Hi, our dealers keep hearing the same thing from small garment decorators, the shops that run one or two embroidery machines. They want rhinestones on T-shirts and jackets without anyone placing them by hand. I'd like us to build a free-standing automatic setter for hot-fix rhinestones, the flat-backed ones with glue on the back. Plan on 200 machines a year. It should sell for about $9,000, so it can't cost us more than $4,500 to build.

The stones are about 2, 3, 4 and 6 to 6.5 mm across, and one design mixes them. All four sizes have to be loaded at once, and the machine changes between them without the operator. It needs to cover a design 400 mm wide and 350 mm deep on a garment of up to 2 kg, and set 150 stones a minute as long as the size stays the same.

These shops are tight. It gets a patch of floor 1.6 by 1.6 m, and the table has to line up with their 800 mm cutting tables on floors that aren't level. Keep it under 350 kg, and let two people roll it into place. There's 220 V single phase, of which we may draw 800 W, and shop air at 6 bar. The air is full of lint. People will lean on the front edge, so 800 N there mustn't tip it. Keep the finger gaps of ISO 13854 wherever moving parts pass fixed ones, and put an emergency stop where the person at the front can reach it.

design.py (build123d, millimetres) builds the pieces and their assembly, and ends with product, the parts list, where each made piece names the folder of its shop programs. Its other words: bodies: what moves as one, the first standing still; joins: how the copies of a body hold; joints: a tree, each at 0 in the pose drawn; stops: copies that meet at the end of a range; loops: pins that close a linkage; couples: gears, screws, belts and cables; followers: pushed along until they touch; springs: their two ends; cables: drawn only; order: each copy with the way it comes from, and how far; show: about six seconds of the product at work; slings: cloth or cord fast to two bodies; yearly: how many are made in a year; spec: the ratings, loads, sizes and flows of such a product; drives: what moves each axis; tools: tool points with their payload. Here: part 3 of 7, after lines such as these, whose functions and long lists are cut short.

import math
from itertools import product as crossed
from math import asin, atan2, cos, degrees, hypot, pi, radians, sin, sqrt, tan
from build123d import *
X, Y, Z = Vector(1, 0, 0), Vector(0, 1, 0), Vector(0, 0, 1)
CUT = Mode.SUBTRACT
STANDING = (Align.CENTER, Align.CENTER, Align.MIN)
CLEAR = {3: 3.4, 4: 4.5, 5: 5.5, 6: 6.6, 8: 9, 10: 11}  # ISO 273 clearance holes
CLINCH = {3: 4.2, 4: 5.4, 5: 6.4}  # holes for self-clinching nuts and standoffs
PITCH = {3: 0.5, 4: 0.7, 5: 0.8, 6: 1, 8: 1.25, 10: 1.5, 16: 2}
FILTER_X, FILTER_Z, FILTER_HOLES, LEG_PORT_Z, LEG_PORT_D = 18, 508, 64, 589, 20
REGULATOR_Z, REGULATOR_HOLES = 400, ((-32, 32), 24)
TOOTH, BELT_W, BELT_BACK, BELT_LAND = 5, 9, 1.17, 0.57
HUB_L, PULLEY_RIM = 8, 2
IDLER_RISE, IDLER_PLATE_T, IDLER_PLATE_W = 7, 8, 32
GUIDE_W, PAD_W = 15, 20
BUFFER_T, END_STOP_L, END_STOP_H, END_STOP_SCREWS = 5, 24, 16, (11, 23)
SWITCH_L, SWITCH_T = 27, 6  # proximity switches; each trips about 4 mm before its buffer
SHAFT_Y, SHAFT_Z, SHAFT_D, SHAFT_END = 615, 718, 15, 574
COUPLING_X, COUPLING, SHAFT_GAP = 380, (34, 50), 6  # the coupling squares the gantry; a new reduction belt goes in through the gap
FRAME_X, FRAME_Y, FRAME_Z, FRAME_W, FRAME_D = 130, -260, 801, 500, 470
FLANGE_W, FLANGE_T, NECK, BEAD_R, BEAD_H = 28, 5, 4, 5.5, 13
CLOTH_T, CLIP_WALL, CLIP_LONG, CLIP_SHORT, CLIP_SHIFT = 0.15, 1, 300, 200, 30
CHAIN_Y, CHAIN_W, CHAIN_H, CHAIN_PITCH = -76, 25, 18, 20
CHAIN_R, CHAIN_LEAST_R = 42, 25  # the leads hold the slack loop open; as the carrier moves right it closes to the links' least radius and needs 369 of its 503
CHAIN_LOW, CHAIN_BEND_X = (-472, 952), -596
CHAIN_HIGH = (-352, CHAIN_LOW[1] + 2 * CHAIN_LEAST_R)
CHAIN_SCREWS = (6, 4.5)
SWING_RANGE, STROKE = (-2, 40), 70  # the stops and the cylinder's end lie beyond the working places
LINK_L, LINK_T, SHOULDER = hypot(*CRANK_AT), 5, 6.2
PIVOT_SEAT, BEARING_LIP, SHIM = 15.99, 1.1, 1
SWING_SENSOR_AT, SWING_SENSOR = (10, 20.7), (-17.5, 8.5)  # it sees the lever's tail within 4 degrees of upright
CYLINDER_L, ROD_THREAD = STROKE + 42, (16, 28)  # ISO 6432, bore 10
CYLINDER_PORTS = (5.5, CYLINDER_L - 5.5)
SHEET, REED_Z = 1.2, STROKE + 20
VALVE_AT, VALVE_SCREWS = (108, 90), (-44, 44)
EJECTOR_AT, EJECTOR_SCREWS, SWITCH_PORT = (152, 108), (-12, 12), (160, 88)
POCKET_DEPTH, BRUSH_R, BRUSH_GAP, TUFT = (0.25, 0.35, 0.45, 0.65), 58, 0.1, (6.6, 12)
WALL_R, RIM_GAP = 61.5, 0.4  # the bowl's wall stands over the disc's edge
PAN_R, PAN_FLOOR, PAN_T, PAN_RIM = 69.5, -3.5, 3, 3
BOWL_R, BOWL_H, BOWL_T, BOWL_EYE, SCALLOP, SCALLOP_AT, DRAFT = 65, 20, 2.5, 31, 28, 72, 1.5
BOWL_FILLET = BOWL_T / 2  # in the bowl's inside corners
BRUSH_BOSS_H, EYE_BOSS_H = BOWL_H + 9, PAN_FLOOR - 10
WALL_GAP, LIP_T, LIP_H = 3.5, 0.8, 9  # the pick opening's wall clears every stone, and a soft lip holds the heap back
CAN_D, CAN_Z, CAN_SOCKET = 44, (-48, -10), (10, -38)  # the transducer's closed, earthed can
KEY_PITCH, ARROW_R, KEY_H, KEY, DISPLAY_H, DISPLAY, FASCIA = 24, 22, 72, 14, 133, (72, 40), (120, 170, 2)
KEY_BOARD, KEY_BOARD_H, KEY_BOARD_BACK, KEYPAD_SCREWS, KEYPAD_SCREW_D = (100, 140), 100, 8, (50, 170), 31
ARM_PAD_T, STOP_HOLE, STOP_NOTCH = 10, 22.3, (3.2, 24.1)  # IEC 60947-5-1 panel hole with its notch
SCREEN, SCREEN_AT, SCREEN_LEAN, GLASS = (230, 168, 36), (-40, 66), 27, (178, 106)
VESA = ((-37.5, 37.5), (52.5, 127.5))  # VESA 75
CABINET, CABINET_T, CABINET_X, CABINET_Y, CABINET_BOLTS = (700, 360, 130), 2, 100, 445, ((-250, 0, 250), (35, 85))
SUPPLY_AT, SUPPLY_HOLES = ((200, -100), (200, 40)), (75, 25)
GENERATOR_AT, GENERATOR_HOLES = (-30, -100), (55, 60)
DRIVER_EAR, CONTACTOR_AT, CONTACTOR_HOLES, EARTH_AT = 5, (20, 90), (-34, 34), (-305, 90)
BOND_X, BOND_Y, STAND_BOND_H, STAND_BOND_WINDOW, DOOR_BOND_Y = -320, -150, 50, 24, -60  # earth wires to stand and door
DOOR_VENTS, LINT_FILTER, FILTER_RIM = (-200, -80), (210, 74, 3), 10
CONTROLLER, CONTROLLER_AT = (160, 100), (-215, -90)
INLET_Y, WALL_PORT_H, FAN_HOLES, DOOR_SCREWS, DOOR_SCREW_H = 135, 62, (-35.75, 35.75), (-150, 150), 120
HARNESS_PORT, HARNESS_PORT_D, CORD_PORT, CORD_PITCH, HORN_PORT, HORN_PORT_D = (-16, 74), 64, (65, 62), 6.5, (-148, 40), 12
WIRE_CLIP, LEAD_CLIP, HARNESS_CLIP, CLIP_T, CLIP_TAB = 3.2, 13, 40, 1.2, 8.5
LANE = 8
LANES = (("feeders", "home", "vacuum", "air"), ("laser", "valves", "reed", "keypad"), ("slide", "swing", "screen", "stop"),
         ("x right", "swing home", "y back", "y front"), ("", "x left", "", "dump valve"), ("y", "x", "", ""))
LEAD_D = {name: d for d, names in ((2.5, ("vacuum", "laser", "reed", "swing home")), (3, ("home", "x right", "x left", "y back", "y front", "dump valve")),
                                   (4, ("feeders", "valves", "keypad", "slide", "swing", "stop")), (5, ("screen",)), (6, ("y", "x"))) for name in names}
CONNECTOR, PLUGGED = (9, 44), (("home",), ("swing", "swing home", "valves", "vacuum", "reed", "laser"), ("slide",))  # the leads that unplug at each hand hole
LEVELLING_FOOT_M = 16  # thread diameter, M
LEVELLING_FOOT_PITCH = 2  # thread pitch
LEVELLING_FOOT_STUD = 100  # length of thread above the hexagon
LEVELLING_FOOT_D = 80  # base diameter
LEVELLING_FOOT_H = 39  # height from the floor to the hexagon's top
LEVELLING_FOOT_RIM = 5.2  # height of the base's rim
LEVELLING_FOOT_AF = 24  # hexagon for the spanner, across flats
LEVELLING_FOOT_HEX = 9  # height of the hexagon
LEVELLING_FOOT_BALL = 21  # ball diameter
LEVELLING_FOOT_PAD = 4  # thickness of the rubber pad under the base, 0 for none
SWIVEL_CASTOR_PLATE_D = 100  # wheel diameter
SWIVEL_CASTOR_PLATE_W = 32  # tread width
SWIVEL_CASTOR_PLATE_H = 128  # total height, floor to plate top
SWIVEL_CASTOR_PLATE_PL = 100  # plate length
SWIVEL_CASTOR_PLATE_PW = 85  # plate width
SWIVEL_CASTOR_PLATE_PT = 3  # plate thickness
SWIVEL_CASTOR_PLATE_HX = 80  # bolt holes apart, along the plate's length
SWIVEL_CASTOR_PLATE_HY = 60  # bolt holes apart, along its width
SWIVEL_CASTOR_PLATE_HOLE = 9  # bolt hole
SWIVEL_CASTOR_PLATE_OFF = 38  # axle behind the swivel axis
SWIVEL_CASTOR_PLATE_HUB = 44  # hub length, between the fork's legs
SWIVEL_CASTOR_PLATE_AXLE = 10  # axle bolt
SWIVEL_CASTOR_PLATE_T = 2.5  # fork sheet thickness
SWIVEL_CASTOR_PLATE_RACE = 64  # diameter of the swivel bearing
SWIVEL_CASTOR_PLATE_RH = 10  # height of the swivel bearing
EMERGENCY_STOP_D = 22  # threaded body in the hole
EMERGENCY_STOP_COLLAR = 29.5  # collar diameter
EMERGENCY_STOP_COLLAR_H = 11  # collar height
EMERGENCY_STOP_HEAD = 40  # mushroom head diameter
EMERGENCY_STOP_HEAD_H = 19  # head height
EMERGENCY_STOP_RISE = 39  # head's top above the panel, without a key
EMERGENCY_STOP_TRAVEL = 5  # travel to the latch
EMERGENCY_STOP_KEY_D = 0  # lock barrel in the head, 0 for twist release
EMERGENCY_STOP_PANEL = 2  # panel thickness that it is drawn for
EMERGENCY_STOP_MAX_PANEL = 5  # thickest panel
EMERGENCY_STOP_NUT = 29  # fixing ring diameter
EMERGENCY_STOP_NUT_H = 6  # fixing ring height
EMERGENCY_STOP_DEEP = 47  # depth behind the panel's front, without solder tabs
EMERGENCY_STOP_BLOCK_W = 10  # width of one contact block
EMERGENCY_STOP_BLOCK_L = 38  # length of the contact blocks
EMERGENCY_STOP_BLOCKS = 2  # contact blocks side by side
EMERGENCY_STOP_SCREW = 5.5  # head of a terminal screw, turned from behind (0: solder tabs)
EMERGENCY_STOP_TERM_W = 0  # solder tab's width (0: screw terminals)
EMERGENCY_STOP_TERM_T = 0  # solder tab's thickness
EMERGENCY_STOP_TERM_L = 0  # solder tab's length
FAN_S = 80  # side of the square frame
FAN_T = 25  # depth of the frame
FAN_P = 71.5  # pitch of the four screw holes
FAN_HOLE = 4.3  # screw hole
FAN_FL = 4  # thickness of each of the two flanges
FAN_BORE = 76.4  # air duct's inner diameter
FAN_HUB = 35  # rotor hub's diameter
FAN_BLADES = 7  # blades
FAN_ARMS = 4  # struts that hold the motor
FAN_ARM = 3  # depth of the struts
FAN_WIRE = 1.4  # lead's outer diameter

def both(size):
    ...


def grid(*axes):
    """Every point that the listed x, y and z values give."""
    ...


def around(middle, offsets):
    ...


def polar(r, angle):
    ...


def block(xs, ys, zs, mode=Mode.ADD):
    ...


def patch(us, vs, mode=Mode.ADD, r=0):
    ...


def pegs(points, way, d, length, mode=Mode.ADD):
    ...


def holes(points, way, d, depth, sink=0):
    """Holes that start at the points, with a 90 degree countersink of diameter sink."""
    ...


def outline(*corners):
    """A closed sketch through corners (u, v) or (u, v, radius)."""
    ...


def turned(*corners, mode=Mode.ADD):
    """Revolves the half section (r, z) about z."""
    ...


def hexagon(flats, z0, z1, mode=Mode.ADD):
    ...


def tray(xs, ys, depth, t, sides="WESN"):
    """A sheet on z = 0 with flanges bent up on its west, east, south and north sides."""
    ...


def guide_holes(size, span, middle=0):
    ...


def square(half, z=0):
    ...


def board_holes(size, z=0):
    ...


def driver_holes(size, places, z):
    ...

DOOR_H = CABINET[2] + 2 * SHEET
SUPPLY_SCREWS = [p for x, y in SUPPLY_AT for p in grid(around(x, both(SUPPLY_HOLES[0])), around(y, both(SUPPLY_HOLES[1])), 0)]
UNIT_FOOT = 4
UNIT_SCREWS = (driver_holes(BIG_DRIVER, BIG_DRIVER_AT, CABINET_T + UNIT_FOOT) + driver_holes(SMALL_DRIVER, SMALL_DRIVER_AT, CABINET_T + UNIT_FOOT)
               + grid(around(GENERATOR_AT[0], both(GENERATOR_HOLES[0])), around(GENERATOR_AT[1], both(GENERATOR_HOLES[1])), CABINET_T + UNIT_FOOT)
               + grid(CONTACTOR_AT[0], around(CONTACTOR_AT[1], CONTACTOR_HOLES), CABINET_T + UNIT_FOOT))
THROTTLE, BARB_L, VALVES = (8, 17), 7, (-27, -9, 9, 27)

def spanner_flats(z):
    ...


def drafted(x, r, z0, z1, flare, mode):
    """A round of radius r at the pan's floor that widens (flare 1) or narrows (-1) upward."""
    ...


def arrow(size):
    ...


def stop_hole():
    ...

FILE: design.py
# Control cabinet

def make_cabinet():
    w, h, d = CABINET
    with BuildPart() as cabinet:
        add(tray(both(w / 2), both(h / 2), d, CABINET_T))
        holes(SUPPLY_SCREWS, Z, CLEAR[4], CABINET_T)
        holes([(x, y, 0) for x, y, _ in UNIT_SCREWS] + [(*EARTH_AT, 0), (BOND_X, BOND_Y, 0)], Z, CLINCH[4], CABINET_T)
        holes([Vector(p) + CONTROLLER_AT for p in board_holes(CONTROLLER)], Z, CLINCH[3], CABINET_T)
        holes(grid(CABINET_BOLTS[0], -h / 2, CABINET_BOLTS[1]), Y, CLEAR[5], CABINET_T)
        holes([(BOND_X, -h / 2, STAND_BOND_H)], Y, STAND_BOND_WINDOW, CABINET_T)  # the earth tag lies on the rail that closes this window
        holes(grid(-w / 2, DOOR_SCREWS, DOOR_SCREW_H), X, CLINCH[4], w)
        holes([(-w / 2, *HARNESS_PORT)], X, HARNESS_PORT_D, CABINET_T)
        holes([(-w / 2, *CORD_PORT)], X, 25.2, CABINET_T)  # M25 cable gland
        holes([(-w / 2, *HORN_PORT)], X, HORN_PORT_D, CABINET_T)
        holes(grid(w / 2, FAN_HOLES, around(WALL_PORT_H, FAN_HOLES)), -X, CLEAR[4], CABINET_T)
        with BuildSketch(Plane.YZ.offset(-w / 2)):
            patch(around(INLET_Y, both(47.5 / 2)), around(WALL_PORT_H, both(27.5 / 2)), r=1)  # IEC 60320 C14 inlet with switch
        extrude(amount=CABINET_T, mode=CUT)
        with BuildSketch(Plane.YZ.offset(w / 2)):
            with Locations((0, WALL_PORT_H)):
                with GridLocations(1, 8, 1, 8):
                    SlotOverall(60, 5)
        extrude(amount=-CABINET_T, mode=CUT)
    return cabinet.part


def make_cabinet_door():
    w, h, _ = CABINET
    with BuildPart() as door:
        add(tray(both(w / 2 + SHEET), both(h / 2 + SHEET + 0.2), 22, SHEET))  # it laps over all four walls
        holes(grid(-w / 2 - SHEET, DOOR_SCREWS, DOOR_H - DOOR_SCREW_H), X, CLEAR[4], w + 2 * SHEET)
        holes([(BOND_X, -DOOR_BOND_Y, 0)], Z, CLINCH[4], SHEET)
        with BuildSketch():
            with Locations(DOOR_VENTS):
                with GridLocations(70, 12, 3, 6):
                    SlotOverall(60, 4)
        extrude(amount=SHEET, mode=CUT)
    return door.part


# Standard parts

KEY_SIZE = {3: 2.5, 4: 3, 5: 4, 6: 5, 8: 6}


def make_screw(standard, d, length):
    tip = [(0, -length), (0.38 * d, -length), (d / 2, 0.12 * d - length)]
    point = [(0, -length), (0.1 * d, -length), (d / 2, d - length)]
    with BuildPart() as screw:
        if standard == "ISO4762":
            r, top, key = {3: 5.5, 4: 7, 5: 8.5, 6: 10, 8: 13}[d] / 2, d, KEY_SIZE[d]
            turned(*tip, (d / 2, 0), (r, 0), (r, 0.9 * d), (0.9 * r, top), (0, top))
        elif standard == "ISO7380":
            r, top, key = 0.95 * d, 0.55 * d, 0.62 * d
            turned(*tip, (d / 2, 0), (r, 0), (r, 0.12 * d), (0.75 * r, 0.38 * d), (0.45 * r, top), (0, top))
        elif standard == "TAPPING":
            r, top, key = 0.95 * d, 0.8 * d, 0.62 * d
            turned(*point, (d / 2, 0), (r, 0), (r, 0.48 * d), (0.65 * r, top), (0, top))
        elif standard == "ISO4026":
            top, key = 0, d / 2
            turned(*tip, (d / 2, 0), (0, 0))
        else:
            r, top, key = (d if standard == "WOOD" else {3: 6.7, 4: 9}[d] / 2), 0, 0.62 * d
            turned(*(point if standard == "WOOD" else tip), (d / 2, d / 2 - r), (r, 0), (0, 0))
        hexagon(key, top - 0.4 * d, top, CUT)
    return screw.part


def make_nut(d, flats, h):
    with BuildPart() as nut:
        hexagon(flats, 0, h)
        holes([(0, 0, 0)], Z, d, h)
    return nut.part


def make_clinch_nut(d, body):
    with BuildPart() as nut:
        turned((d / 2, -0.9), (CLINCH[d] / 2, -0.9), (CLINCH[d] / 2, 0), (body / 2, 0), (body / 2, 2), (d / 2, 2))
    return nut.part


def make_insert(d, length):
    with BuildPart() as insert:
        turned((d / 2, -length), (d / 2 + 0.5, -length), (d / 2 + 0.5, 0), (d / 2, 0))
    return insert.part


def make_pad(d, tip, h):
    """A self-adhesive pad, stuck on at z = 0."""
    with BuildPart() as pad:
        turned((0, 0), (d / 2, 0), (tip / 2, -h), (0, -h))
    return pad.part


def make_buffer():
    with BuildPart() as pad:
        block((0, BUFFER_T), both(PAD_W / 2), (1, END_STOP_H))
    return pad.part


def make_coupling():
    d, length = COUPLING
    with BuildPart() as sleeve:  # with its four screws
        Cylinder(d / 2, length)
        chamfer(sleeve.edges().filter_by(GeomType.CIRCLE), 0.8)
        Cylinder(SHAFT_D / 2, length, mode=CUT)
        block((0, d), both(0.8), both(length), CUT)
        screws = grid(11.5, 3.5, (-19, -7, 7, 19))
        holes(screws, Y, 7.6, d)
        pegs(screws, Y, 7, 4)
        pegs(screws, -Y, 4, 12)
    return sleeve.part


def make_cord_gland():
    with BuildPart() as gland:
        turned((8.9, -9), (11.8, -9), (12.5, -8.3), (12.5, 0), (15, 0), (15, 1), (12.9, 1), (12.9, 19), (14.4, 19), (14.4, 30, 5), (0, 30), (0, 8), (8.9, 8))
        hexagon(30, 1, 7.2)
        hexagon(30, 8.2, 19)
        holes([(0, 0, 0)], Z, 17.8, 8)
        holes(grid(0, both(CORD_PITCH / 2), 8), Z, 6, 22)
    return gland.part


def make_ring(bore, d, h):
    with BuildPart() as ring:
        turned((bore / 2, 0), (d / 2, 0), (d / 2, h), (bore / 2, h))
    return ring.part


def make_pin(d, length):
    with BuildPart() as pin:
        Cylinder(d / 2, length, align=STANDING)
        chamfer(pin.edges().filter_by(GeomType.CIRCLE), d / 10)
    return pin.part


def standoff_depth(d, h):
    return min(2 * d, 0.75 * h)


def make_standoff(d, flats, h, stud):
    neck, pitch = d / 2 - 0.65 * PITCH[d], PITCH[d]
    with BuildPart() as standoff:
        Cylinder(0.59 * flats, h, align=STANDING)
        chamfer(standoff.edges().filter_by(GeomType.CIRCLE), 0.08 * flats)
        with BuildSketch():
            RegularPolygon(flats / 2, 6, major_radius=False, rotation=30)
        extrude(amount=h, mode=Mode.INTERSECT)
        holes([(0, 0, h)], -Z, d, standoff_depth(d, h))
        turned((0, 0), (neck, 0), (neck, -1.5 * pitch), (d / 2, -1.5 * pitch), (d / 2, 0.6 * pitch - stud), (d / 2 - 0.6 * pitch, -stud), (0, -stud))
    return standoff.part


def make_shoulder_screw():
    with BuildPart() as screw:
        turned((0, -7), (2, -7), (2, 0), (2.48, 0), (2.48, SHOULDER), (4.5, SHOULDER), (4.5, SHOULDER + 4), (0, SHOULDER + 4))
        hexagon(3, SHOULDER + 2, SHOULDER + 4, CUT)
    return screw.part


def make_hand_screw():
    with BuildPart() as screw:
        turned((0, -8), (3, -8), (3, 0), (8, 0), (8, 6, 1), (0, 6))
        holes([(*polar(8.3, 20 * k), 0) for k in range(18)], Z, 1.4, 6)
    return screw.part


def make_thumb_screw():
    with BuildPart() as screw:
        turned((0, -8), (1.2, -8), (1.5, -7.7), (1.5, 0), (3, 0), (3, 6), (4.5, 6), (4.5, 12, 0.8), (0, 12))
        holes([(*polar(4.7, 30 * k), 6) for k in range(12)], Z, 1, 6)
    return screw.part


def make_flanged_bearing():
    with BuildPart() as ring:
        turned((5.4, BEARING_LIP - 5), (8, BEARING_LIP - 5), (8, 0), (9, 0), (9, BEARING_LIP), (6.5, BEARING_LIP), (6.5, 0.8), (5.4, 0.8))
    return ring.part


def make_grommet(hole, panel):
    r = hole / 2
    with BuildPart() as grommet:
        turned((r - 2, 2), (r + 2, 2, 1.5), (r + 2, 0), (r, 0), (r, -panel), (r + 0.8, -panel), (r - 0.5, -panel - 2), (r - 2, -panel - 2))
    return grommet.part


def make_blind_grommet(hole, panel):
    with BuildPart() as grommet:
        add(make_grommet(hole, panel))
        pegs([(0, 0, 0)], Z, hole - 2, 2)
    return grommet.part


def lane_offset(name):
    """A cable's place in the harness, across and up."""
    level, place = next((k, row.index(name)) for k, row in enumerate(LANES) if name in row)
    return (1.5 - place) * LANE, (level - 2.5) * LANE


def make_harness_grommet():
    """A closed membrane that grips each cable in a hole of its own."""
    with BuildPart() as grommet:
        add(make_blind_grommet(HARNESS_PORT_D, CABINET_T))
        for name, d in LEAD_D.items():
            across, up = lane_offset(name)
            holes([(across, -up, 0)], Z, d, 2)
    return grommet.part


def make_lead_connector():
    d, length = CONNECTOR
    with BuildPart() as pair:  # plug and socket, mated
        turned((0, -length / 2), (3, -length / 2), (d / 2, -12), (d / 2, -0.5), (3.8, -0.5), (3.8, 0.5), (d / 2, 0.5), (d / 2, 12), (3, length / 2), (0, length / 2))
    return pair.part


def make_lint_filter():
    w, h, t = LINT_FILTER
    with BuildPart() as mat:
        block(both(w / 2), both(h / 2), (-t, 0))
    return mat.part


def make_filter_magnet():
    w, h, t = LINT_FILTER
    with BuildPart() as rim:
        block(both(w / 2 + FILTER_RIM), both(h / 2 + FILTER_RIM), (-t, 0))
        add(make_lint_filter(), mode=CUT)
    return rim.part


def make_p_clip(bore):
    """The screw stands at the origin; the cables run along y."""
    with BuildPart() as band:
        with BuildSketch(Plane.XZ):
            patch((-5, CLIP_TAB + bore / 2 - 1), (0, 2 * CLIP_T))
            with Locations((CLIP_TAB + bore / 2, bore / 2 + CLIP_T + 0.1)):
                Circle(bore / 2 + CLIP_T)
                Circle(bore / 2, mode=CUT)
        extrude(amount=5, both=True)
        holes([(0, 0, 0)], Z, CLEAR[4], 2 * CLIP_T)
    return band.part


def make_clamp_knob():
    with BuildPart() as knob:
        turned((0, -70), (3.3, -70), (4, -69.3), (4, 0), (9, 0), (9, 20), (20, 22, 1), (20, 28, 2), (0, 28))
        holes([(*polar(22, 60 * k), 20) for k in range(6)], Z, 11, 8)
    return knob.part


# Motors, guides, pulleys and belts

def motor_slice(m, top, length, recessed=True):
    with BuildSketch() as section:
        Rectangle(m["side"], m["side"])
        chamfer(section.vertices(), m["corner"])
        if recessed and m["recess"]:
            with PolarLocations(m["holes"] * sqrt(2) + 10, 4, 45):
                SlotCenterToCenter(20, 2 * m["recess"], mode=CUT)
    extrude(Plane.XY.offset(top) * section.sketch, -length)


def make_motor(m):
    """Both end caps; the flange's face lies on z = 0 and the shaft points up."""
    with BuildPart() as caps:
        motor_slice(m, 0, m["front"], recessed=False)
        motor_slice(m, m["rear"] - m["length"], m["rear"])
        pegs([(0, 0, 0)], Z, m["pilot"], 1.6)
        pegs([(0, 0, 0)], -Z, m["pilot"], m["length"])
        holes([(0, 0, 1.6)], -Z, m["shaft"] + 0.1, m["length"] - 2)
        holes(square(m["holes"]), -Z, m["hole"], m["front"] if m["recess"] else 5)
    return caps.part


def make_stator(m):
    with BuildPart() as stator:
        motor_slice(m, -m["front"], m["length"] - m["front"] - m["rear"])
        holes([(0, 0, 0)], -Z, m["pilot"], m["length"])
    return stator.part


def make_rotor(m):
    with BuildPart() as shaft:
        pegs([(0, 0, m["reach"])], -Z, m["shaft"], m["reach"] + m["length"] - 3.7)
        chamfer(shaft.edges().group_by(Axis.Z)[-1], 0.4)
        block(both(m["shaft"]), (m["flat"], m["shaft"]), (m["reach"] - m["flat_l"], m["reach"]), CUT)
    return shaft.part


def guide_section(size, play):
    w, n, h = GUIDE_W / 2 + play, size["waist"] / 2 + play, size["height"]
    half = [(w, -play), (w, 0.45 * h), (n, 0.58 * h), (n, 0.68 * h), (w, 0.8 * h), (w, h + play)]
    return Plane.YZ * outline(*half, *[(-y, z) for y, z in half[::-1]])


def make_guide(size, span):
    points = grid(guide_holes(size, span), 0, size["height"])
    with BuildPart() as rail:
        extrude(guide_section(size, 0), span / 2 + size["end"], both=True)
        holes(points, -Z, size["hole"], size["height"])
        holes(points, -Z, size["head"], size["sink"])
    return rail.part


def make_carriage(size):
    with BuildPart() as carriage:
        block(both(size["steel"] / 2), both(size["width"] / 2), (size["gap"], size["top"]))
        block(both(size["length"] / 2), both(size["width"] / 2 - 0.5), (size["gap"], size["top"] - 0.5))
        extrude(guide_section(size, 0.04), size["length"], both=True, mode=CUT)
        holes(grid(both(size["holes"][0]), both(size["holes"][1]), size["top"]), -Z, size["screw"], size["deep"])
    return carriage.part


def toothed_rim(teeth, width):
    """A flanged HTD 5M rim about the belt's middle plane."""
    r, face = teeth * TOOTH / (2 * pi) - BELT_LAND, width / 2 + 1
    with BuildSketch() as rim:
        Circle(r)
        with PolarLocations(r + 0.44, teeth):
            SlotCenterToCenter(2, 3.2, mode=CUT)
    extrude(rim.sketch, face, both=True)
    pegs([(0, 0, face), (0, 0, -face - 1)], Z, round(2 * r + 4), 1)

def make_pulley(teeth, width, bore, hub, set_screw=0):
    """The hub lies toward +z, with a set screw toward +y or else a cross hole for a spring pin."""
    z = width / 2 + PULLEY_RIM
    with BuildPart() as pulley:
        toothed_rim(teeth, width)
        pegs([(0, 0, z)], Z, hub, HUB_L)
        holes([(0, 0, -z)], Z, bore, 2 * z + HUB_L)
        holes([(0, hub / 2, z + HUB_L / 2)], -Y, set_screw or 4, hub / 2 if set_screw else hub)
    return pulley.part


def make_idler(teeth):
    with BuildPart() as wheel:
        toothed_rim(teeth, BELT_W)
        holes([(0, 0, -7)], Z, 10.1, 14)
        holes([(0, 0, 4.4)], Z, 14.4, 3)
    return wheel.part


def make_idler_stud(length):
    with BuildPart() as stud:
        turned((0, -IDLER_RISE - length), (3, -IDLER_RISE - length), (3, -IDLER_RISE), (7, -IDLER_RISE), (7, -6.55), (5, -6.55), (5, 4.5), (7, 4.5), (7, 6.5), (0, 6.5))
        hexagon(5, 3, 6.5, CUT)
    return stud.part


def make_belt(teeth_a, teeth_b, centres, width):
    """Round a pulley at the origin and one further along x."""
    ra, rb = (n * TOOTH / (2 * pi) for n in (teeth_a, teeth_b))
    slant = asin((ra - rb) / centres)
    wrap_a, run, wrap_b = ra * (pi / 2 + slant), centres * cos(slant), rb * (pi / 2 - slant)
    half = wrap_a + run + wrap_b

    def at(s, out):
        s = (s + half) % (2 * half) - half
        side, s = (1 if s >= 0 else -1), abs(s)
        if s <= wrap_a:
            return (-(ra + out) * cos(s / ra), side * (ra + out) * sin(s / ra))
        if s <= wrap_a + run:
            return ((ra + out) * sin(slant) + (s - wrap_a) * cos(slant), side * ((ra + out) * cos(slant) - (s - wrap_a) * sin(slant)))
        return (centres + (rb + out) * cos((half - s) / rb), side * (rb + out) * sin((half - s) / rb))

    count = round(2 * half / TOOTH)
    teeth = [at(k * 2 * half / count + u, -BELT_LAND - depth) for k in range(count) for u, depth in ((-1.5, 0), (-0.7, 1.9), (0.7, 1.9), (1.5, 0))]
    with BuildPart() as belt:
        with BuildSketch():
            with BuildLine():
                ThreePointArc(at(-wrap_a, BELT_BACK), at(0, BELT_BACK), at(wrap_a, BELT_BACK))
                ThreePointArc(at(wrap_a + run, BELT_BACK), at(half, BELT_BACK), at(-wrap_a - run, BELT_BACK))
                for s in both(1):
                    Line(at(s * wrap_a, BELT_BACK), at(s * (wrap_a + run), BELT_BACK))
            make_face()
            Polygon(*teeth[::-1], align=None, mode=CUT)
        extrude(amount=width)
    return belt.part


def make_cable_chain():
    """Links of 20 mm pitch from the carrier's tow, round the bend, to the anchor on the roof."""
    low, high, middle = Vector(0, 0), Vector(CHAIN_HIGH) - CHAIN_LOW, Vector(CHAIN_BEND_X - CHAIN_LOW[0], CHAIN_R)
    with BuildLine() as path:
        Line(low, middle - Y * CHAIN_R)
        ThreePointArc(middle - Y * CHAIN_R, middle - X * CHAIN_R, middle + Y * CHAIN_R)
        Spline(middle + Y * CHAIN_R, high - X * CHAIN_PITCH, tangents=(X, X - Y * 0.2))
        Line(high - X * CHAIN_PITCH, high)
    line = path.wire()
    count = round(line.length / CHAIN_PITCH)
    pins = [line @ (k / count) for k in range(count + 1)]
    links = [(Location((a + b) / 2, degrees(atan2((b - a).Y, (b - a).X))), (b - a).length) for a, b in zip(pins, pins[1:])]
    with BuildPart() as chain:
        for odd, z in ((0, CHAIN_W / 2 - 1.6), (0, -CHAIN_W / 2), (1, CHAIN_W / 2 - 3), (1, 1.4 - CHAIN_W / 2)):
            with BuildSketch(Plane.XY.offset(z)):
                for place, length in links[odd::2]:
                    with Locations(place):
                        SlotCenterToCenter(length, CHAIN_H - 0.4 - 0.4 * odd)
            extrude(amount=1.6)
        with BuildSketch():
            with Locations(*[place for place, _ in links]):
                with Locations(*grid(0, both(CHAIN_H / 2 - 1.1))):
                    Rectangle(11, 2)
            for end in (low, high):
                patch((end.X - 6, end.X + 11), (end.Y - CHAIN_H / 2, end.Y - CHAIN_H / 2 + 2.5))
        extrude(amount=CHAIN_W / 2 - 0.3, both=True)
        for end in (low, high):
            holes(grid(end.X + CHAIN_SCREWS[0], end.Y - CHAIN_H / 2, both(CHAIN_SCREWS[1])), Y, CLEAR[3], 2.5)
    return chain.part


# Air parts, sensors and electrics

def make_cylinder():
    """ISO 6432 cylinder, nose down, its shoulder on z = 0."""
    top = CYLINDER_L
    with BuildPart() as body:
        turned((2.05, -12), (6, -12), (6, 0), (7.5, 0), (7.5, 11), (5.65, 11), (5.65, top - 11), (7.5, top - 11), (7.5, top), (6, top), (6, top + 14, 2), (0, top + 14),
               (0, top - 11), (5, top - 11), (5, 11), (2.05, 11))
        holes(grid(0, 7.5, CYLINDER_PORTS), -Y, 5, 4.5)
        holes([(-6, 0, top + 8)], X, 4.1, 12)
    return body.part


def make_cylinder_rod():
    with BuildPart() as rod:
        turned((0, -ROD_THREAD[1]), (2, -ROD_THREAD[1]), (2, 11 + STROKE), (4.95, 11 + STROKE), (4.95, CYLINDER_L - 11), (0, CYLINDER_L - 11))
    return rod.part


def make_throttle():
    with BuildPart() as elbow:
        turned((0, -4), (2.5, -4), (2.5, 0), (4, 0), (4, 3), (4.7, 3), (4.7, 13), (1.5, 13), (1.5, 16), (3, 16), (3, 19), (0, 19))
        pegs([(0, 0, THROTTLE[0])], X, 8.5, THROTTLE[1])
        holes([(THROTTLE[1], 0, THROTTLE[0])], -X, 4, 9)
        holes([(THROTTLE[1], 0, THROTTLE[0])], -X, 2, THROTTLE[1])
        holes([(0, 0, -4)], Z, 2.4, 14)
    return elbow.part


def make_barb():
    with BuildPart() as barb:
        turned((0, -3), (1.5, -3), (1.5, 2), (1.3, 2), (1.3, 4.5), (1.7, 4.5), (1.2, BARB_L), (0, BARB_L))
        hexagon(5, 0, 2)
        holes([(0, 0, -3)], Z, 1.5, BARB_L + 3)
    return barb.part


def make_reed_switch():
    with BuildPart() as switch:
        turned((5.65, -3), (6.65, -3), (6.65, 3), (5.65, 3))
        block((0, 7), both(5.2), both(3), CUT)
        block((-11, -5.8), both(3), (-14, 6))
    return switch.part


def make_laser():
    with BuildPart() as laser:
        turned((0, -24), (3, -24), (4.5, -21), (4.5, 11), (0, 11))
    return laser.part


def make_valve_island():
    with BuildPart() as manifold:
        block(both(50), both(20), (0, 20))
        holes(grid(VALVE_SCREWS, 0, 0), Z, CLEAR[4], 20)
        for x in VALVES:
            block(around(x, both(7.5)), (-20, 12), (20, 48))
        pegs(grid(VALVES, 20, 10), Y, 9, 8)
        pegs([(VALVE_SCREWS[0], -12, 20)], Z, 11, 8)
    return manifold.part


def make_valve_coils():
    with BuildPart() as coils:
        for x in VALVES:
            block(around(x, both(7.5)), (12, 30), (22, 48))
        block(both(36), (20, 30), (48, 56))
    return coils.part


def make_ejector():
    with BuildPart() as ejector:
        block(both(20), (-8, 14), (0, 20))
        block((0, 20), (14, 44), (0, 20))
        holes(grid(EJECTOR_SCREWS, 0, 0), Z, CLEAR[4], 20)
        pegs([(-10, 14, 12)], Y, 8, 6)
        pegs(grid(10, (26, 38), 0), -Z, 8, 4)
    return ejector.part


def make_vacuum_filter():
    with BuildPart() as bowl:
        turned((0, 0), (4, 0), (4, 6), (7, 8), (7, 36, 2), (0, 36))
    return bowl.part


def make_vacuum_switch():
    with BuildPart() as switch:
        block(both(15), (-34, -8), (1, 15))
        fillet(switch.edges().filter_by(Axis.Y), 2)
    return switch.part


def make_regulator():
    with BuildPart() as unit:
        block(both(40), (-12, REGULATOR_HOLES[1] + 8), (0, 3))
        holes(grid(*REGULATOR_HOLES, 0), Z, CLEAR[5], 3)
        block(both(22), both(20), (3, 47))
        block((22, 52), both(15), (20, 47))  # dump valve
        pegs([(0, 20, 25)], Y, 30, 42)
        pegs([(0, -20, 25)], -Y, 34, 75)
        pegs([(0, 0, 47)], Z, 40, 16)
        pegs([(-22, 0, 32)], -X, 12, 30)  # plug for the shop's air hose
        pegs([(40, 0, 47)], Z, 14, 8)
    return unit.part


def make_proximity_switch():
    with BuildPart() as switch:
        block(both(SWITCH_L / 2), both(5), (0, SWITCH_T))  # it senses through its top at the end away from the lead
        holes([(0, 0, SWITCH_T)], -Z, 3.2, SWITCH_T, sink=6.7)
    return switch.part


def make_disc_sensor():
    with BuildPart() as sensor:
        pegs([(0, 0, PAN_FLOOR - EYE_BOSS_H)], -Z, 5, 18)
        hexagon(8, -3, 0)
    return sensor.part


def make_swing_sensor():
    face, back = SWING_SENSOR
    with BuildPart() as sensor:
        pegs([(0, 0, face)], Z, 5, back - face)
        hexagon(8, 0, 2.5)
    return sensor.part


def make_brush():
    with BuildPart() as brush:
        turned((0, TUFT[1]), (2.5, TUFT[1]), (2.5, BOWL_H + 20, 0.5), (0, BOWL_H + 20))
        block(both(0.4), both(3), (BOWL_H + 18.5, BOWL_H + 20), CUT)
    return brush.part


def make_brush_tuft():
    d, top = TUFT
    with BuildPart() as tuft:
        turned((0, BRUSH_GAP), (d / 2, BRUSH_GAP), (2, top), (0, top))
    return tuft.part


def make_bowl_lip():
    """A strip of bristles on the heap's side of the pick opening's wall; a stone in its pocket parts them."""
    end, notch = WALL_R - 0.3, WALL_GAP - 0.2
    with BuildPart() as lip:
        drafted(-SCALLOP_AT, SCALLOP + BOWL_T + LIP_T, BRUSH_GAP, LIP_H, 2, Mode.ADD)
        drafted(-SCALLOP_AT, SCALLOP + BOWL_T, BRUSH_GAP, LIP_H, 2, CUT)
        turned((0, 0), (end, 0), (end, notch), (end - BOWL_FILLET, notch), (end - BOWL_FILLET, LIP_H), (0, LIP_H), mode=Mode.INTERSECT)  # its back ends short of the bowl's fillets
    return lip.part


def make_transducer():
    r, (low, top) = CAN_D / 2, CAN_Z
    with BuildPart() as stack:
        turned((0, 12), (5, 12), (5, 0), (15, 0), (15, top), (r, top, 1), (r, low, 2), (0, low))
        spanner_flats(top)
        holes([(0, r, CAN_SOCKET[1])], -Y, CAN_SOCKET[0], CAN_SOCKET[0])  # the lead's shielded plug goes in here
    return stack.part


def make_mains_filter():
    with BuildPart() as case:
        block(both(21), both(57), (0, 48))
        fillet(case.edges().filter_by(Axis.Y), 2)
        block(both(13), both(FILTER_HOLES + 5), (0, 1))
        holes(grid(0, both(FILTER_HOLES), 0), Z, CLEAR[4], 1)
    return case.part


def make_supply():
    with BuildPart() as case:
        block(both(107.5), both(57.5), (0, 30))
        block((-107.5, -90), both(56), (18, 30), CUT)
        pegs(grid(-99, [9.5 * k for k in range(-4, 5)], 18), Z, 6, 2)
        holes(grid(both(SUPPLY_HOLES[0]), both(SUPPLY_HOLES[1]), 0), Z, 4, 5)
        holes([(40, 0, 30)], -Z, 58, 1)
    return case.part


def make_driver(size):
    w, length, h = size
    with BuildPart() as case:
        block(both(w / 2), both(length / 2), (0, UNIT_FOOT))
        block(both(w / 2), both(length / 2 - 11), (0, h - 10))
        block((0, 12), both(length / 2 - 16), (0, h))  # plug-in terminals
        for z in range(14, h - 16, 10):
            block((-w / 2, 10 - w / 2), both(length / 2), (z, z + 6), CUT)
        holes(driver_holes(size, [(0, 0)], 0), Z, CLEAR[4], UNIT_FOOT)
    return case.part


def make_generator():
    x, y = GENERATOR_HOLES
    with BuildPart() as case:
        block(both(x + 12), both(y + 6), (0, UNIT_FOOT))
        block(both(x + 12), both(y - 7), (0, 60))
        holes(grid(both(x), both(y), 0), Z, CLEAR[4], UNIT_FOOT)
    return case.part


def make_contactor():
    with BuildPart() as case:
        block(both(22.5), both(CONTACTOR_HOLES[1] + 5), (0, UNIT_FOOT))
        block(both(22.5), both(28), (0, 45))
        block(both(22.5), both(14), (45, 60))
        holes(grid(0, CONTACTOR_HOLES, 0), Z, CLEAR[4], UNIT_FOOT)
    return case.part


def make_key(pointed):
    with BuildPart() as key:
        block(both(3), both(3), (0, 5))
        with BuildSketch(Plane.XY.offset(5)):
            if pointed:
                add(arrow(9))
            else:
                RectangleRounded(KEY, KEY, 1.5)
        extrude(amount=KEY_BOARD_BACK + FASCIA[2] - 4)
    return key.part


def make_display():
    with BuildPart() as module:
        block(both(DISPLAY[0] / 2 + 3), both(DISPLAY[1] / 2 + 3), (0, 5))
        block(both(DISPLAY[0] / 2), both(DISPLAY[1] / 2), (5, KEY_BOARD_BACK + 1))
    return module.part


def screen_outline(inset):
    w, h = SCREEN[0] / 2 - inset, SCREEN[1] - inset
    with BuildSketch() as shape:
        with BuildLine():
            for s in both(1):
                ThreePointArc((s * (w - 4), inset), (s * w, SCREEN[1] / 2), (s * (w - 4), h))
            for y in (inset, h):
                Line((4 - w, y), (w - 4, y))
        make_face()
        fillet(shape.vertices(), 7)
    return shape.sketch


def make_screen_bezel():
    with BuildPart() as bezel:
        extrude(screen_outline(0), 16, dir=-Z)
        fillet(bezel.edges().group_by(Axis.Z)[-1], 4)
        with BuildSketch():
            patch(both(GLASS[0] / 2 + 3), around(SCREEN[1] / 2, both(GLASS[1] / 2 + 3)))
        extrude(amount=-3, taper=44, mode=CUT)
        holes([(-GLASS[0] / 2 - 11, (SCREEN[1] + GLASS[1]) / 2, 0)], -Z, 3, 1)  # power lamp
        pegs(grid(both(83), 0, -8), -Y, 7, 3)  # feet
    return bezel.part


def make_screen_shell():
    with BuildPart() as shell:
        extrude(Plane.XY.offset(-16) * screen_outline(1), SCREEN[2] - 16, dir=-Z)
        fillet(shell.edges().group_by(Axis.Z)[0], 5)
        block((100, SCREEN[0] / 2 + 6), (110, 138), (-30, -18))  # USB port
        holes(grid(*VESA, -SCREEN[2]), Z, 4, 8)
    return shell.part


def make_screen_glass():
    with BuildPart() as glass:
        block(both(GLASS[0] / 2), around(SCREEN[1] / 2, both(GLASS[1] / 2)), (-3, -2))
    return glass.part


def make_cloth():
    """The work: taut inside the frame, over the ribs, and lying loose round it."""
    t, w, d, skirt = CLOTH_T, FRAME_W / 2, FRAME_D / 2, 42

    def ridge(grow, length):
        with BuildPart() as piece:
            with BuildSketch(Plane.YZ):
                add(outline((-NECK / 2 - grow, grow - 1), (skirt + grow, grow - 1), (skirt + grow, grow), (FLANGE_W + grow, FLANGE_T + grow), (NECK / 2 + grow, FLANGE_T + grow), (NECK / 2 + grow, BEAD_H), (-NECK / 2 - grow, BEAD_H)))
                with Locations((0, BEAD_H)):
                    Circle(BEAD_R + grow)
            extrude(amount=length + 2 * skirt, both=True)
            for s in both(1):
                split(bisect_by=Plane((s * length, 0, 0), z_dir=(-s, 1, 0)))
        return piece.part

    def fold(a, b):
        with BuildPart() as piece:
            loft([Vertex(*a), Plane(a + (b - a) * 0.4, Z.cross(b - a), b - a) * outline((-10, 0), (10, 0), (0, 7, 4)).face(), Vertex(*b)])
        return piece.part

    ridges = {grow: [Rot(0, 0, 90 * k) * Pos(0, (d, w)[k % 2]) * ridge(grow, (w, d)[k % 2]) for k in range(4)] for grow in (0, t)}
    hem = [(-372, d + 12), (-400, 90), (-392, 5), (-412, -50), (-415, -120), (-450, -170), (-433, -215), (-365, -285), (-265, -315), (-115, -308), (35, -311), (165, -314), (240, -335), (325, -340), (376, -330)]
    # The loose cloth's folds, from end to end
    folds = [(-146, -265, -171, -304), (-72, -262, -81, -304), (-33, -262, -30, -305), (12, -262, 20, -305), (97, -262, 114, -306), (150, -265, 222, -322), (190, -265, 245, -310),
             (235, -290, 340, -264), (293, -248, 368, -282), (280, -200, 365, -220), (280, -172, 363, -191), (279, -111, 348, -150), (281, -85, 363, -77), (276, -32, 361, -44),
             (275, 65, 366, 24), (275, 134, 366, 73), (275, 218, 362, 189), (-300, -125, -377, -242), (-285, -178, -300, -283), (-365, -262, -432, -193), (-280, -25, -390, -110),
             (-280, 65, -380, 21), (-280, 170, -380, 105)]
    with BuildPart() as cloth:
        block(both(470), both(360), (-1, t))
        add(ridges[t])
        add([fold(Vector(x0, y0, -0.5), Vector(x1, y1, -0.5)) for x0, y0, x1, y1 in folds])
        add(ridges[0], mode=CUT)
        with BuildSketch():
            with BuildLine():
                Spline(*hem)
                Polyline(hem[-1], (hem[-1][0], d + 12), hem[0])
            make_face()
        extrude(amount=2 * BEAD_H, dir=Z, mode=Mode.INTERSECT)
    return cloth.part


# Catalogue units

def make_levelling_foot_stud():
    ball = LEVELLING_FOOT_PAD + 3 + LEVELLING_FOOT_BALL / 2 - LEVELLING_FOOT_H
    with BuildPart() as stud:
        Cylinder(LEVELLING_FOOT_M / 2, LEVELLING_FOOT_STUD, align=(Align.CENTER, Align.CENTER, Align.MIN))
        chamfer(stud.edges().sort_by(Axis.Z)[-1], LEVELLING_FOOT_PITCH * 0.6)
        with BuildSketch():
            RegularPolygon(LEVELLING_FOOT_AF / 2, 6, major_radius=False)
        extrude(amount=-LEVELLING_FOOT_HEX)
        with Locations((0, 0, ball)):
            Sphere(LEVELLING_FOOT_BALL / 2)
            Cylinder(LEVELLING_FOOT_BALL * 0.29, -LEVELLING_FOOT_HEX - ball, align=(Align.CENTER, Align.CENTER, Align.MIN))
    return stud.part


def make_levelling_foot_base():
    floor = -LEVELLING_FOOT_H
    ball = floor + LEVELLING_FOOT_PAD + 3 + LEVELLING_FOOT_BALL / 2
    top = ball + LEVELLING_FOOT_BALL * 0.24  # the socket closes over the ball and holds it
    with BuildPart() as base:
        with BuildSketch(Plane.XZ):
            with BuildLine():
                Polyline((0, floor + LEVELLING_FOOT_PAD), (LEVELLING_FOOT_D / 2, floor + LEVELLING_FOOT_PAD), (LEVELLING_FOOT_D / 2, floor + LEVELLING_FOOT_PAD + LEVELLING_FOOT_RIM), (LEVELLING_FOOT_BALL * 0.85, top - LEVELLING_FOOT_BALL * 0.2), (LEVELLING_FOOT_BALL * 0.72, top), (0, top), close=True)
            make_face()
        revolve(axis=Axis.Z)
        fillet(base.edges().filter_by(GeomType.CIRCLE).group_by(SortBy.RADIUS)[-1].sort_by(Axis.Z)[-1], LEVELLING_FOOT_RIM * 0.4)
        if LEVELLING_FOOT_PAD:  # the rubber pad, set in a little from the rim
            with Locations((0, 0, floor)):
                Cylinder(LEVELLING_FOOT_D / 2 - 1, LEVELLING_FOOT_PAD, align=(Align.CENTER, Align.CENTER, Align.MIN))
        with Locations((0, 0, ball)):
            Sphere(LEVELLING_FOOT_BALL / 2 + 0.1, mode=Mode.SUBTRACT)
    return base.part


def make_swivel_castor_plate_plate():
    with BuildPart() as plate:
        with Locations((0, 0, -SWIVEL_CASTOR_PLATE_PT / 2)):
            Box(SWIVEL_CASTOR_PLATE_PL, SWIVEL_CASTOR_PLATE_PW, SWIVEL_CASTOR_PLATE_PT)
        fillet(plate.edges().filter_by(Axis.Z), 2.5 * SWIVEL_CASTOR_PLATE_PT)
        with GridLocations(SWIVEL_CASTOR_PLATE_HX, SWIVEL_CASTOR_PLATE_HY, 2, 2):
            Hole(SWIVEL_CASTOR_PLATE_HOLE / 2)
        with Locations((0, 0, -SWIVEL_CASTOR_PLATE_PT)):  # upper ball race
            Cone(0.36 * SWIVEL_CASTOR_PLATE_RACE, 0.46 * SWIVEL_CASTOR_PLATE_RACE, 0.45 * SWIVEL_CASTOR_PLATE_RH, rotation=(180, 0, 0), align=(Align.CENTER, Align.CENTER, Align.MIN))
        floor = SWIVEL_CASTOR_PLATE_PT + SWIVEL_CASTOR_PLATE_RH + SWIVEL_CASTOR_PLATE_T
        with Locations((0, 0, -floor / 2 - 0.2)):  # king pin, riveted under the fork
            Cylinder(SWIVEL_CASTOR_PLATE_AXLE / 2 + 1, floor + 0.4 - SWIVEL_CASTOR_PLATE_PT)
        with Locations((0, 0, -floor - 0.2)):
            Cone(0.8 * SWIVEL_CASTOR_PLATE_AXLE + 1, 0.6 * SWIVEL_CASTOR_PLATE_AXLE, 0.3 * SWIVEL_CASTOR_PLATE_AXLE, rotation=(180, 0, 0), align=(Align.CENTER, Align.CENTER, Align.MIN))
        Cylinder(0.8 * SWIVEL_CASTOR_PLATE_AXLE, SWIVEL_CASTOR_PLATE_PT, mode=Mode.SUBTRACT)  # the pin's head lies sunk in the plate
    return plate.part


def make_swivel_castor_plate_fork():
    top, axle = -SWIVEL_CASTOR_PLATE_PT - SWIVEL_CASTOR_PLATE_RH, SWIVEL_CASTOR_PLATE_D / 2 - SWIVEL_CASTOR_PLATE_H
    with BuildPart() as fork:
        with BuildSketch(Plane.YZ):  # bent sheet: a crown and two legs
            with Locations((0, top - SWIVEL_CASTOR_PLATE_H)):
                RectangleRounded(SWIVEL_CASTOR_PLATE_HUB + 2 * SWIVEL_CASTOR_PLATE_T, 2 * SWIVEL_CASTOR_PLATE_H, 2.5 * SWIVEL_CASTOR_PLATE_T)
                RectangleRounded(SWIVEL_CASTOR_PLATE_HUB, 2 * SWIVEL_CASTOR_PLATE_H - 2 * SWIVEL_CASTOR_PLATE_T, 1.5 * SWIVEL_CASTOR_PLATE_T, mode=Mode.SUBTRACT)
        extrude(amount=2 * SWIVEL_CASTOR_PLATE_D, both=True)
        with BuildSketch(Plane.XZ):  # outline from the side
            with Locations((-SWIVEL_CASTOR_PLATE_OFF, axle)):
                Circle(1.3 * SWIVEL_CASTOR_PLATE_AXLE)
            with Locations((0, top - SWIVEL_CASTOR_PLATE_RH / 2)):
                Rectangle(SWIVEL_CASTOR_PLATE_RACE, SWIVEL_CASTOR_PLATE_RH)
            make_hull()
        extrude(amount=SWIVEL_CASTOR_PLATE_D, both=True, mode=Mode.INTERSECT)
        with Locations((0, 0, top)):  # lower ball race
            Cone(SWIVEL_CASTOR_PLATE_RACE / 2, 0.46 * SWIVEL_CASTOR_PLATE_RACE, 0.5 * SWIVEL_CASTOR_PLATE_RH, align=(Align.CENTER, Align.CENTER, Align.MIN))
        with Locations((0, 0, top)):
            Cylinder(SWIVEL_CASTOR_PLATE_AXLE / 2 + 1.1, 3 * SWIVEL_CASTOR_PLATE_RH, mode=Mode.SUBTRACT)
        with Locations(Location((-SWIVEL_CASTOR_PLATE_OFF, 0, axle), (90, 0, 0))):
            Cylinder(SWIVEL_CASTOR_PLATE_AXLE / 2, SWIVEL_CASTOR_PLATE_HUB + 2 * SWIVEL_CASTOR_PLATE_T + 1.6 * SWIVEL_CASTOR_PLATE_AXLE)
        for side in (-1, 1):  # bolt head and nut
            with BuildSketch(Plane((-SWIVEL_CASTOR_PLATE_OFF, side * (SWIVEL_CASTOR_PLATE_HUB / 2 + SWIVEL_CASTOR_PLATE_T), axle), (1, 0, 0), (0, side, 0))):
                RegularPolygon(0.8 * SWIVEL_CASTOR_PLATE_AXLE, 6, major_radius=False)
            extrude(amount=0.65 * SWIVEL_CASTOR_PLATE_AXLE)
    return fork.part


def make_swivel_castor_plate_wheel():
    with BuildPart() as wheel:
        with Locations(Location((-SWIVEL_CASTOR_PLATE_OFF, 0, SWIVEL_CASTOR_PLATE_D / 2 - SWIVEL_CASTOR_PLATE_H), (90, 0, 0))):
            Cylinder(SWIVEL_CASTOR_PLATE_D / 2, SWIVEL_CASTOR_PLATE_W)
        fillet(wheel.edges().filter_by(GeomType.CIRCLE), 0.16 * SWIVEL_CASTOR_PLATE_W)
        for side in (-1, 1):
            with Locations(Location((-SWIVEL_CASTOR_PLATE_OFF, side * SWIVEL_CASTOR_PLATE_W / 2, SWIVEL_CASTOR_PLATE_D / 2 - SWIVEL_CASTOR_PLATE_H), (90, 0, 0))):
                Cylinder(0.38 * SWIVEL_CASTOR_PLATE_D, 0.06 * SWIVEL_CASTOR_PLATE_W, mode=Mode.SUBTRACT)  # the rim lies in from the tread
                Cylinder(0.33 * SWIVEL_CASTOR_PLATE_D, 0.6 * SWIVEL_CASTOR_PLATE_W, mode=Mode.SUBTRACT)
        with Locations(Location((-SWIVEL_CASTOR_PLATE_OFF, 0, SWIVEL_CASTOR_PLATE_D / 2 - SWIVEL_CASTOR_PLATE_H), (90, 0, 0))):
            Cylinder(0.9 * SWIVEL_CASTOR_PLATE_AXLE + 2, SWIVEL_CASTOR_PLATE_HUB - 0.4)
            Cylinder(SWIVEL_CASTOR_PLATE_AXLE / 2 + 0.1, 2 * SWIVEL_CASTOR_PLATE_HUB, mode=Mode.SUBTRACT)
    return wheel.part


def make_stop_label():
    with BuildPart() as label:
        with BuildSketch():
            Circle(60 / 2)
            stop_hole()
        extrude(amount=1)
    return label.part


def make_emergency_stop_body():
    with BuildPart() as body:
        Cylinder(EMERGENCY_STOP_COLLAR / 2, EMERGENCY_STOP_COLLAR_H, align=(Align.CENTER, Align.CENTER, Align.MIN))
        fillet(body.edges().group_by(Axis.Z)[-1], 1.2)
        Cylinder(EMERGENCY_STOP_D / 2, EMERGENCY_STOP_MAX_PANEL + EMERGENCY_STOP_NUT_H + 2, rotation=(180, 0, 0), align=(Align.CENTER, Align.CENTER, Align.MIN))
        with Locations((0, 0, EMERGENCY_STOP_COLLAR_H)):
            Cylinder(0.41 * EMERGENCY_STOP_D + 0.15, 2 * EMERGENCY_STOP_TRAVEL + 2, mode=Mode.SUBTRACT)  # the head's stem slides here
        block(both(STOP_NOTCH[0] / 2 - 0.15), (0, STOP_NOTCH[1] - STOP_HOLE / 2 - 0.3), (-3, 0))  # key against turning
    return body.part


def make_emergency_stop_head():
    with BuildPart() as head:
        with Locations((0, 0, EMERGENCY_STOP_RISE - EMERGENCY_STOP_HEAD_H / 2)):
            Cylinder(EMERGENCY_STOP_HEAD / 2, EMERGENCY_STOP_HEAD_H)
        fillet(head.edges().group_by(Axis.Z)[-1], 0.5 * EMERGENCY_STOP_HEAD_H)
        fillet(head.edges().group_by(Axis.Z)[0], 1.5)
        with Locations((0, 0, EMERGENCY_STOP_COLLAR_H - 0.8)):
            Cylinder(0.41 * EMERGENCY_STOP_D, EMERGENCY_STOP_RISE - EMERGENCY_STOP_COLLAR_H - 2, align=(Align.CENTER, Align.CENTER, Align.MIN))
        if EMERGENCY_STOP_KEY_D:
            with Locations((0, 0, EMERGENCY_STOP_RISE - 1)):
                Cylinder(EMERGENCY_STOP_KEY_D / 2, 5, align=(Align.CENTER, Align.CENTER, Align.MIN))
            with Locations((0, 0, EMERGENCY_STOP_RISE + 4)):
                Box(2, 0.55 * EMERGENCY_STOP_KEY_D, 6, mode=Mode.SUBTRACT)  # keyway
        else:
            with BuildSketch(Plane.XY.offset(EMERGENCY_STOP_RISE)):  # arrows that show the way to turn
                for a in (0, 120, 240):
                    SlotArc(CenterArc((0, 0), 0.19 * EMERGENCY_STOP_HEAD, a, 60), 0.035 * EMERGENCY_STOP_HEAD)
                    with Locations(Location((0.19 * EMERGENCY_STOP_HEAD * math.cos(math.radians(a)), 0.19 * EMERGENCY_STOP_HEAD * math.sin(math.radians(a)), 0), (0, 0, a + 30))):
                        RegularPolygon(0.07 * EMERGENCY_STOP_HEAD, 3)
            extrude(amount=-0.7, mode=Mode.SUBTRACT)
    return head.part


def make_emergency_stop_nut():
    with BuildPart() as nut:
        with Locations((0, 0, -EMERGENCY_STOP_PANEL - EMERGENCY_STOP_NUT_H / 2)):
            Cylinder(EMERGENCY_STOP_NUT / 2, EMERGENCY_STOP_NUT_H)
            with PolarLocations(EMERGENCY_STOP_NUT / 2, 12):
                Cylinder(0.05 * EMERGENCY_STOP_NUT, EMERGENCY_STOP_NUT_H, mode=Mode.SUBTRACT)
            Cylinder(EMERGENCY_STOP_D / 2, EMERGENCY_STOP_NUT_H, mode=Mode.SUBTRACT)
    return nut.part


def make_emergency_stop_contacts():
    top = -EMERGENCY_STOP_MAX_PANEL - EMERGENCY_STOP_NUT_H - 2
    with BuildPart() as contacts:
        with Locations((0, 0, top - 3)):
            Box(EMERGENCY_STOP_COLLAR, EMERGENCY_STOP_COLLAR, 6)  # coupling on the body's end
        fillet(contacts.edges().filter_by(Axis.Z), 2)
        with Locations((0, 0, (top - 6 - EMERGENCY_STOP_DEEP) / 2)):
            with GridLocations(EMERGENCY_STOP_BLOCK_W, 0, EMERGENCY_STOP_BLOCKS, 1):
                Box(EMERGENCY_STOP_BLOCK_W - 0.3, EMERGENCY_STOP_BLOCK_L, EMERGENCY_STOP_DEEP + top - 6)
        if EMERGENCY_STOP_SCREW:
            with GridLocations(EMERGENCY_STOP_BLOCK_W, EMERGENCY_STOP_BLOCK_L, EMERGENCY_STOP_BLOCKS, 2):
                with Locations((0, 0, 8 - EMERGENCY_STOP_DEEP)):
                    Box(4.5, 12, 4.5, mode=Mode.SUBTRACT)  # the wire goes in at the block's end
            with GridLocations(EMERGENCY_STOP_BLOCK_W, EMERGENCY_STOP_BLOCK_L - 10, EMERGENCY_STOP_BLOCKS, 2):
                with Locations((0, 0, -EMERGENCY_STOP_DEEP)):
                    Cylinder(EMERGENCY_STOP_SCREW / 2 + 0.5, 6, mode=Mode.SUBTRACT)
                with Locations((0, 0, 2.2 - EMERGENCY_STOP_DEEP)):
                    Cylinder(EMERGENCY_STOP_SCREW / 2, 2.4)  # terminal screw, sunk
                with Locations((0, 0, 1 - EMERGENCY_STOP_DEEP)):
                    Box(EMERGENCY_STOP_SCREW, 1, 1.6, mode=Mode.SUBTRACT)
        else:
            with Locations((0, 0, -EMERGENCY_STOP_DEEP - EMERGENCY_STOP_TERM_L / 2)):
                with GridLocations(EMERGENCY_STOP_BLOCK_W, EMERGENCY_STOP_BLOCK_L - 1.6 * EMERGENCY_STOP_TERM_W, EMERGENCY_STOP_BLOCKS, 2):
                    Box(EMERGENCY_STOP_TERM_W, EMERGENCY_STOP_TERM_T, EMERGENCY_STOP_TERM_L)
    return contacts.part


def make_fan_frame():
    with BuildPart() as frame:
        with BuildSketch(Plane.XY, Plane.XY.offset(FAN_T - FAN_FL)):
            RectangleRounded(FAN_S, FAN_S, (FAN_S - FAN_P) * 0.42)
        extrude(amount=FAN_FL)
        with Locations((0, 0, FAN_T / 2)):
            Cylinder(FAN_S / 2 - 0.2, FAN_T)
            Cylinder(FAN_BORE / 2, FAN_T, mode=Mode.SUBTRACT)
        with Locations((0, 0, FAN_ARM / 2)):
            Cylinder(FAN_HUB / 2, FAN_ARM)  # motor's base, with the circuit board inside
        reach = (FAN_BORE + 1 - FAN_HUB) / 2 + 1
        for k in range(FAN_ARMS):
            with Locations(Location((0, 0, 0), (0, 0, 360 / FAN_ARMS * k - 90)) * Location((FAN_HUB / 2 - 1 + reach / 2, 0, FAN_ARM / 2))):
                Box(reach, 2 * FAN_WIRE + 1.4, FAN_ARM)
        with Locations(*[(x, y, FAN_T / 2) for x in (-FAN_P / 2, FAN_P / 2) for y in (-FAN_P / 2, FAN_P / 2)]):
            Cylinder(FAN_HOLE / 2, FAN_T, mode=Mode.SUBTRACT)
        with Locations((0, -FAN_HUB / 2 + 1 - FAN_S / 2, FAN_WIRE / 2)):
            Box(2 * FAN_WIRE + 0.1, FAN_S, FAN_WIRE + 0.1, mode=Mode.SUBTRACT)  # the leads' channel, out through the flange
    return frame.part


def make_fan_rotor():
    low, high = FAN_ARM + 0.4, FAN_T - 0.5
    tall, tip = high - low - 0.8, FAN_BORE / 2 - 0.012 * FAN_S - 0.1
    with BuildPart() as blade:
        for r, lean in ((FAN_HUB / 2 - 0.6, 48), (tip + 2, 28)):
            c, s = math.cos(math.radians(lean)), math.sin(math.radians(lean))
            half = tall / s / 2 * 0.94
            with BuildSketch(Plane((r, 0, (low + high) / 2), (0, c, s), (1, 0, 0))):
                with BuildLine():
                    ThreePointArc((-half, 0), (0, half * 0.14 + 0.5 + FAN_S / 150), (half, 0))
                    ThreePointArc((half, 0), (0, half * 0.14), (-half, 0))
                make_face()
        loft()
        with Locations((0, 0, (low + high) / 2)):
            Cylinder(tip, high - low, mode=Mode.INTERSECT)
    with BuildPart() as rotor:
        with Locations((0, 0, (low + high) / 2)):
            Cylinder(FAN_HUB / 2, high - low)
        fillet(rotor.edges().group_by(Axis.Z)[-1], FAN_HUB * 0.04)
        for k in range(FAN_BLADES):
            add(blade.part.rotate(Axis.Z, 360 / FAN_BLADES * k))
    return rotor.part


def make_fan_leads():
    start, end = -FAN_HUB / 2 + 0.9, -FAN_S / 2 - 12
    with BuildPart() as leads:
        with Locations(*[Location((x, (start + end) / 2, FAN_WIRE / 2), (90, 0, 0)) for x in (-FAN_WIRE / 2, FAN_WIRE / 2)]):
            Cylinder(FAN_WIRE / 2 - 0.02, start - end)
    return leads.part
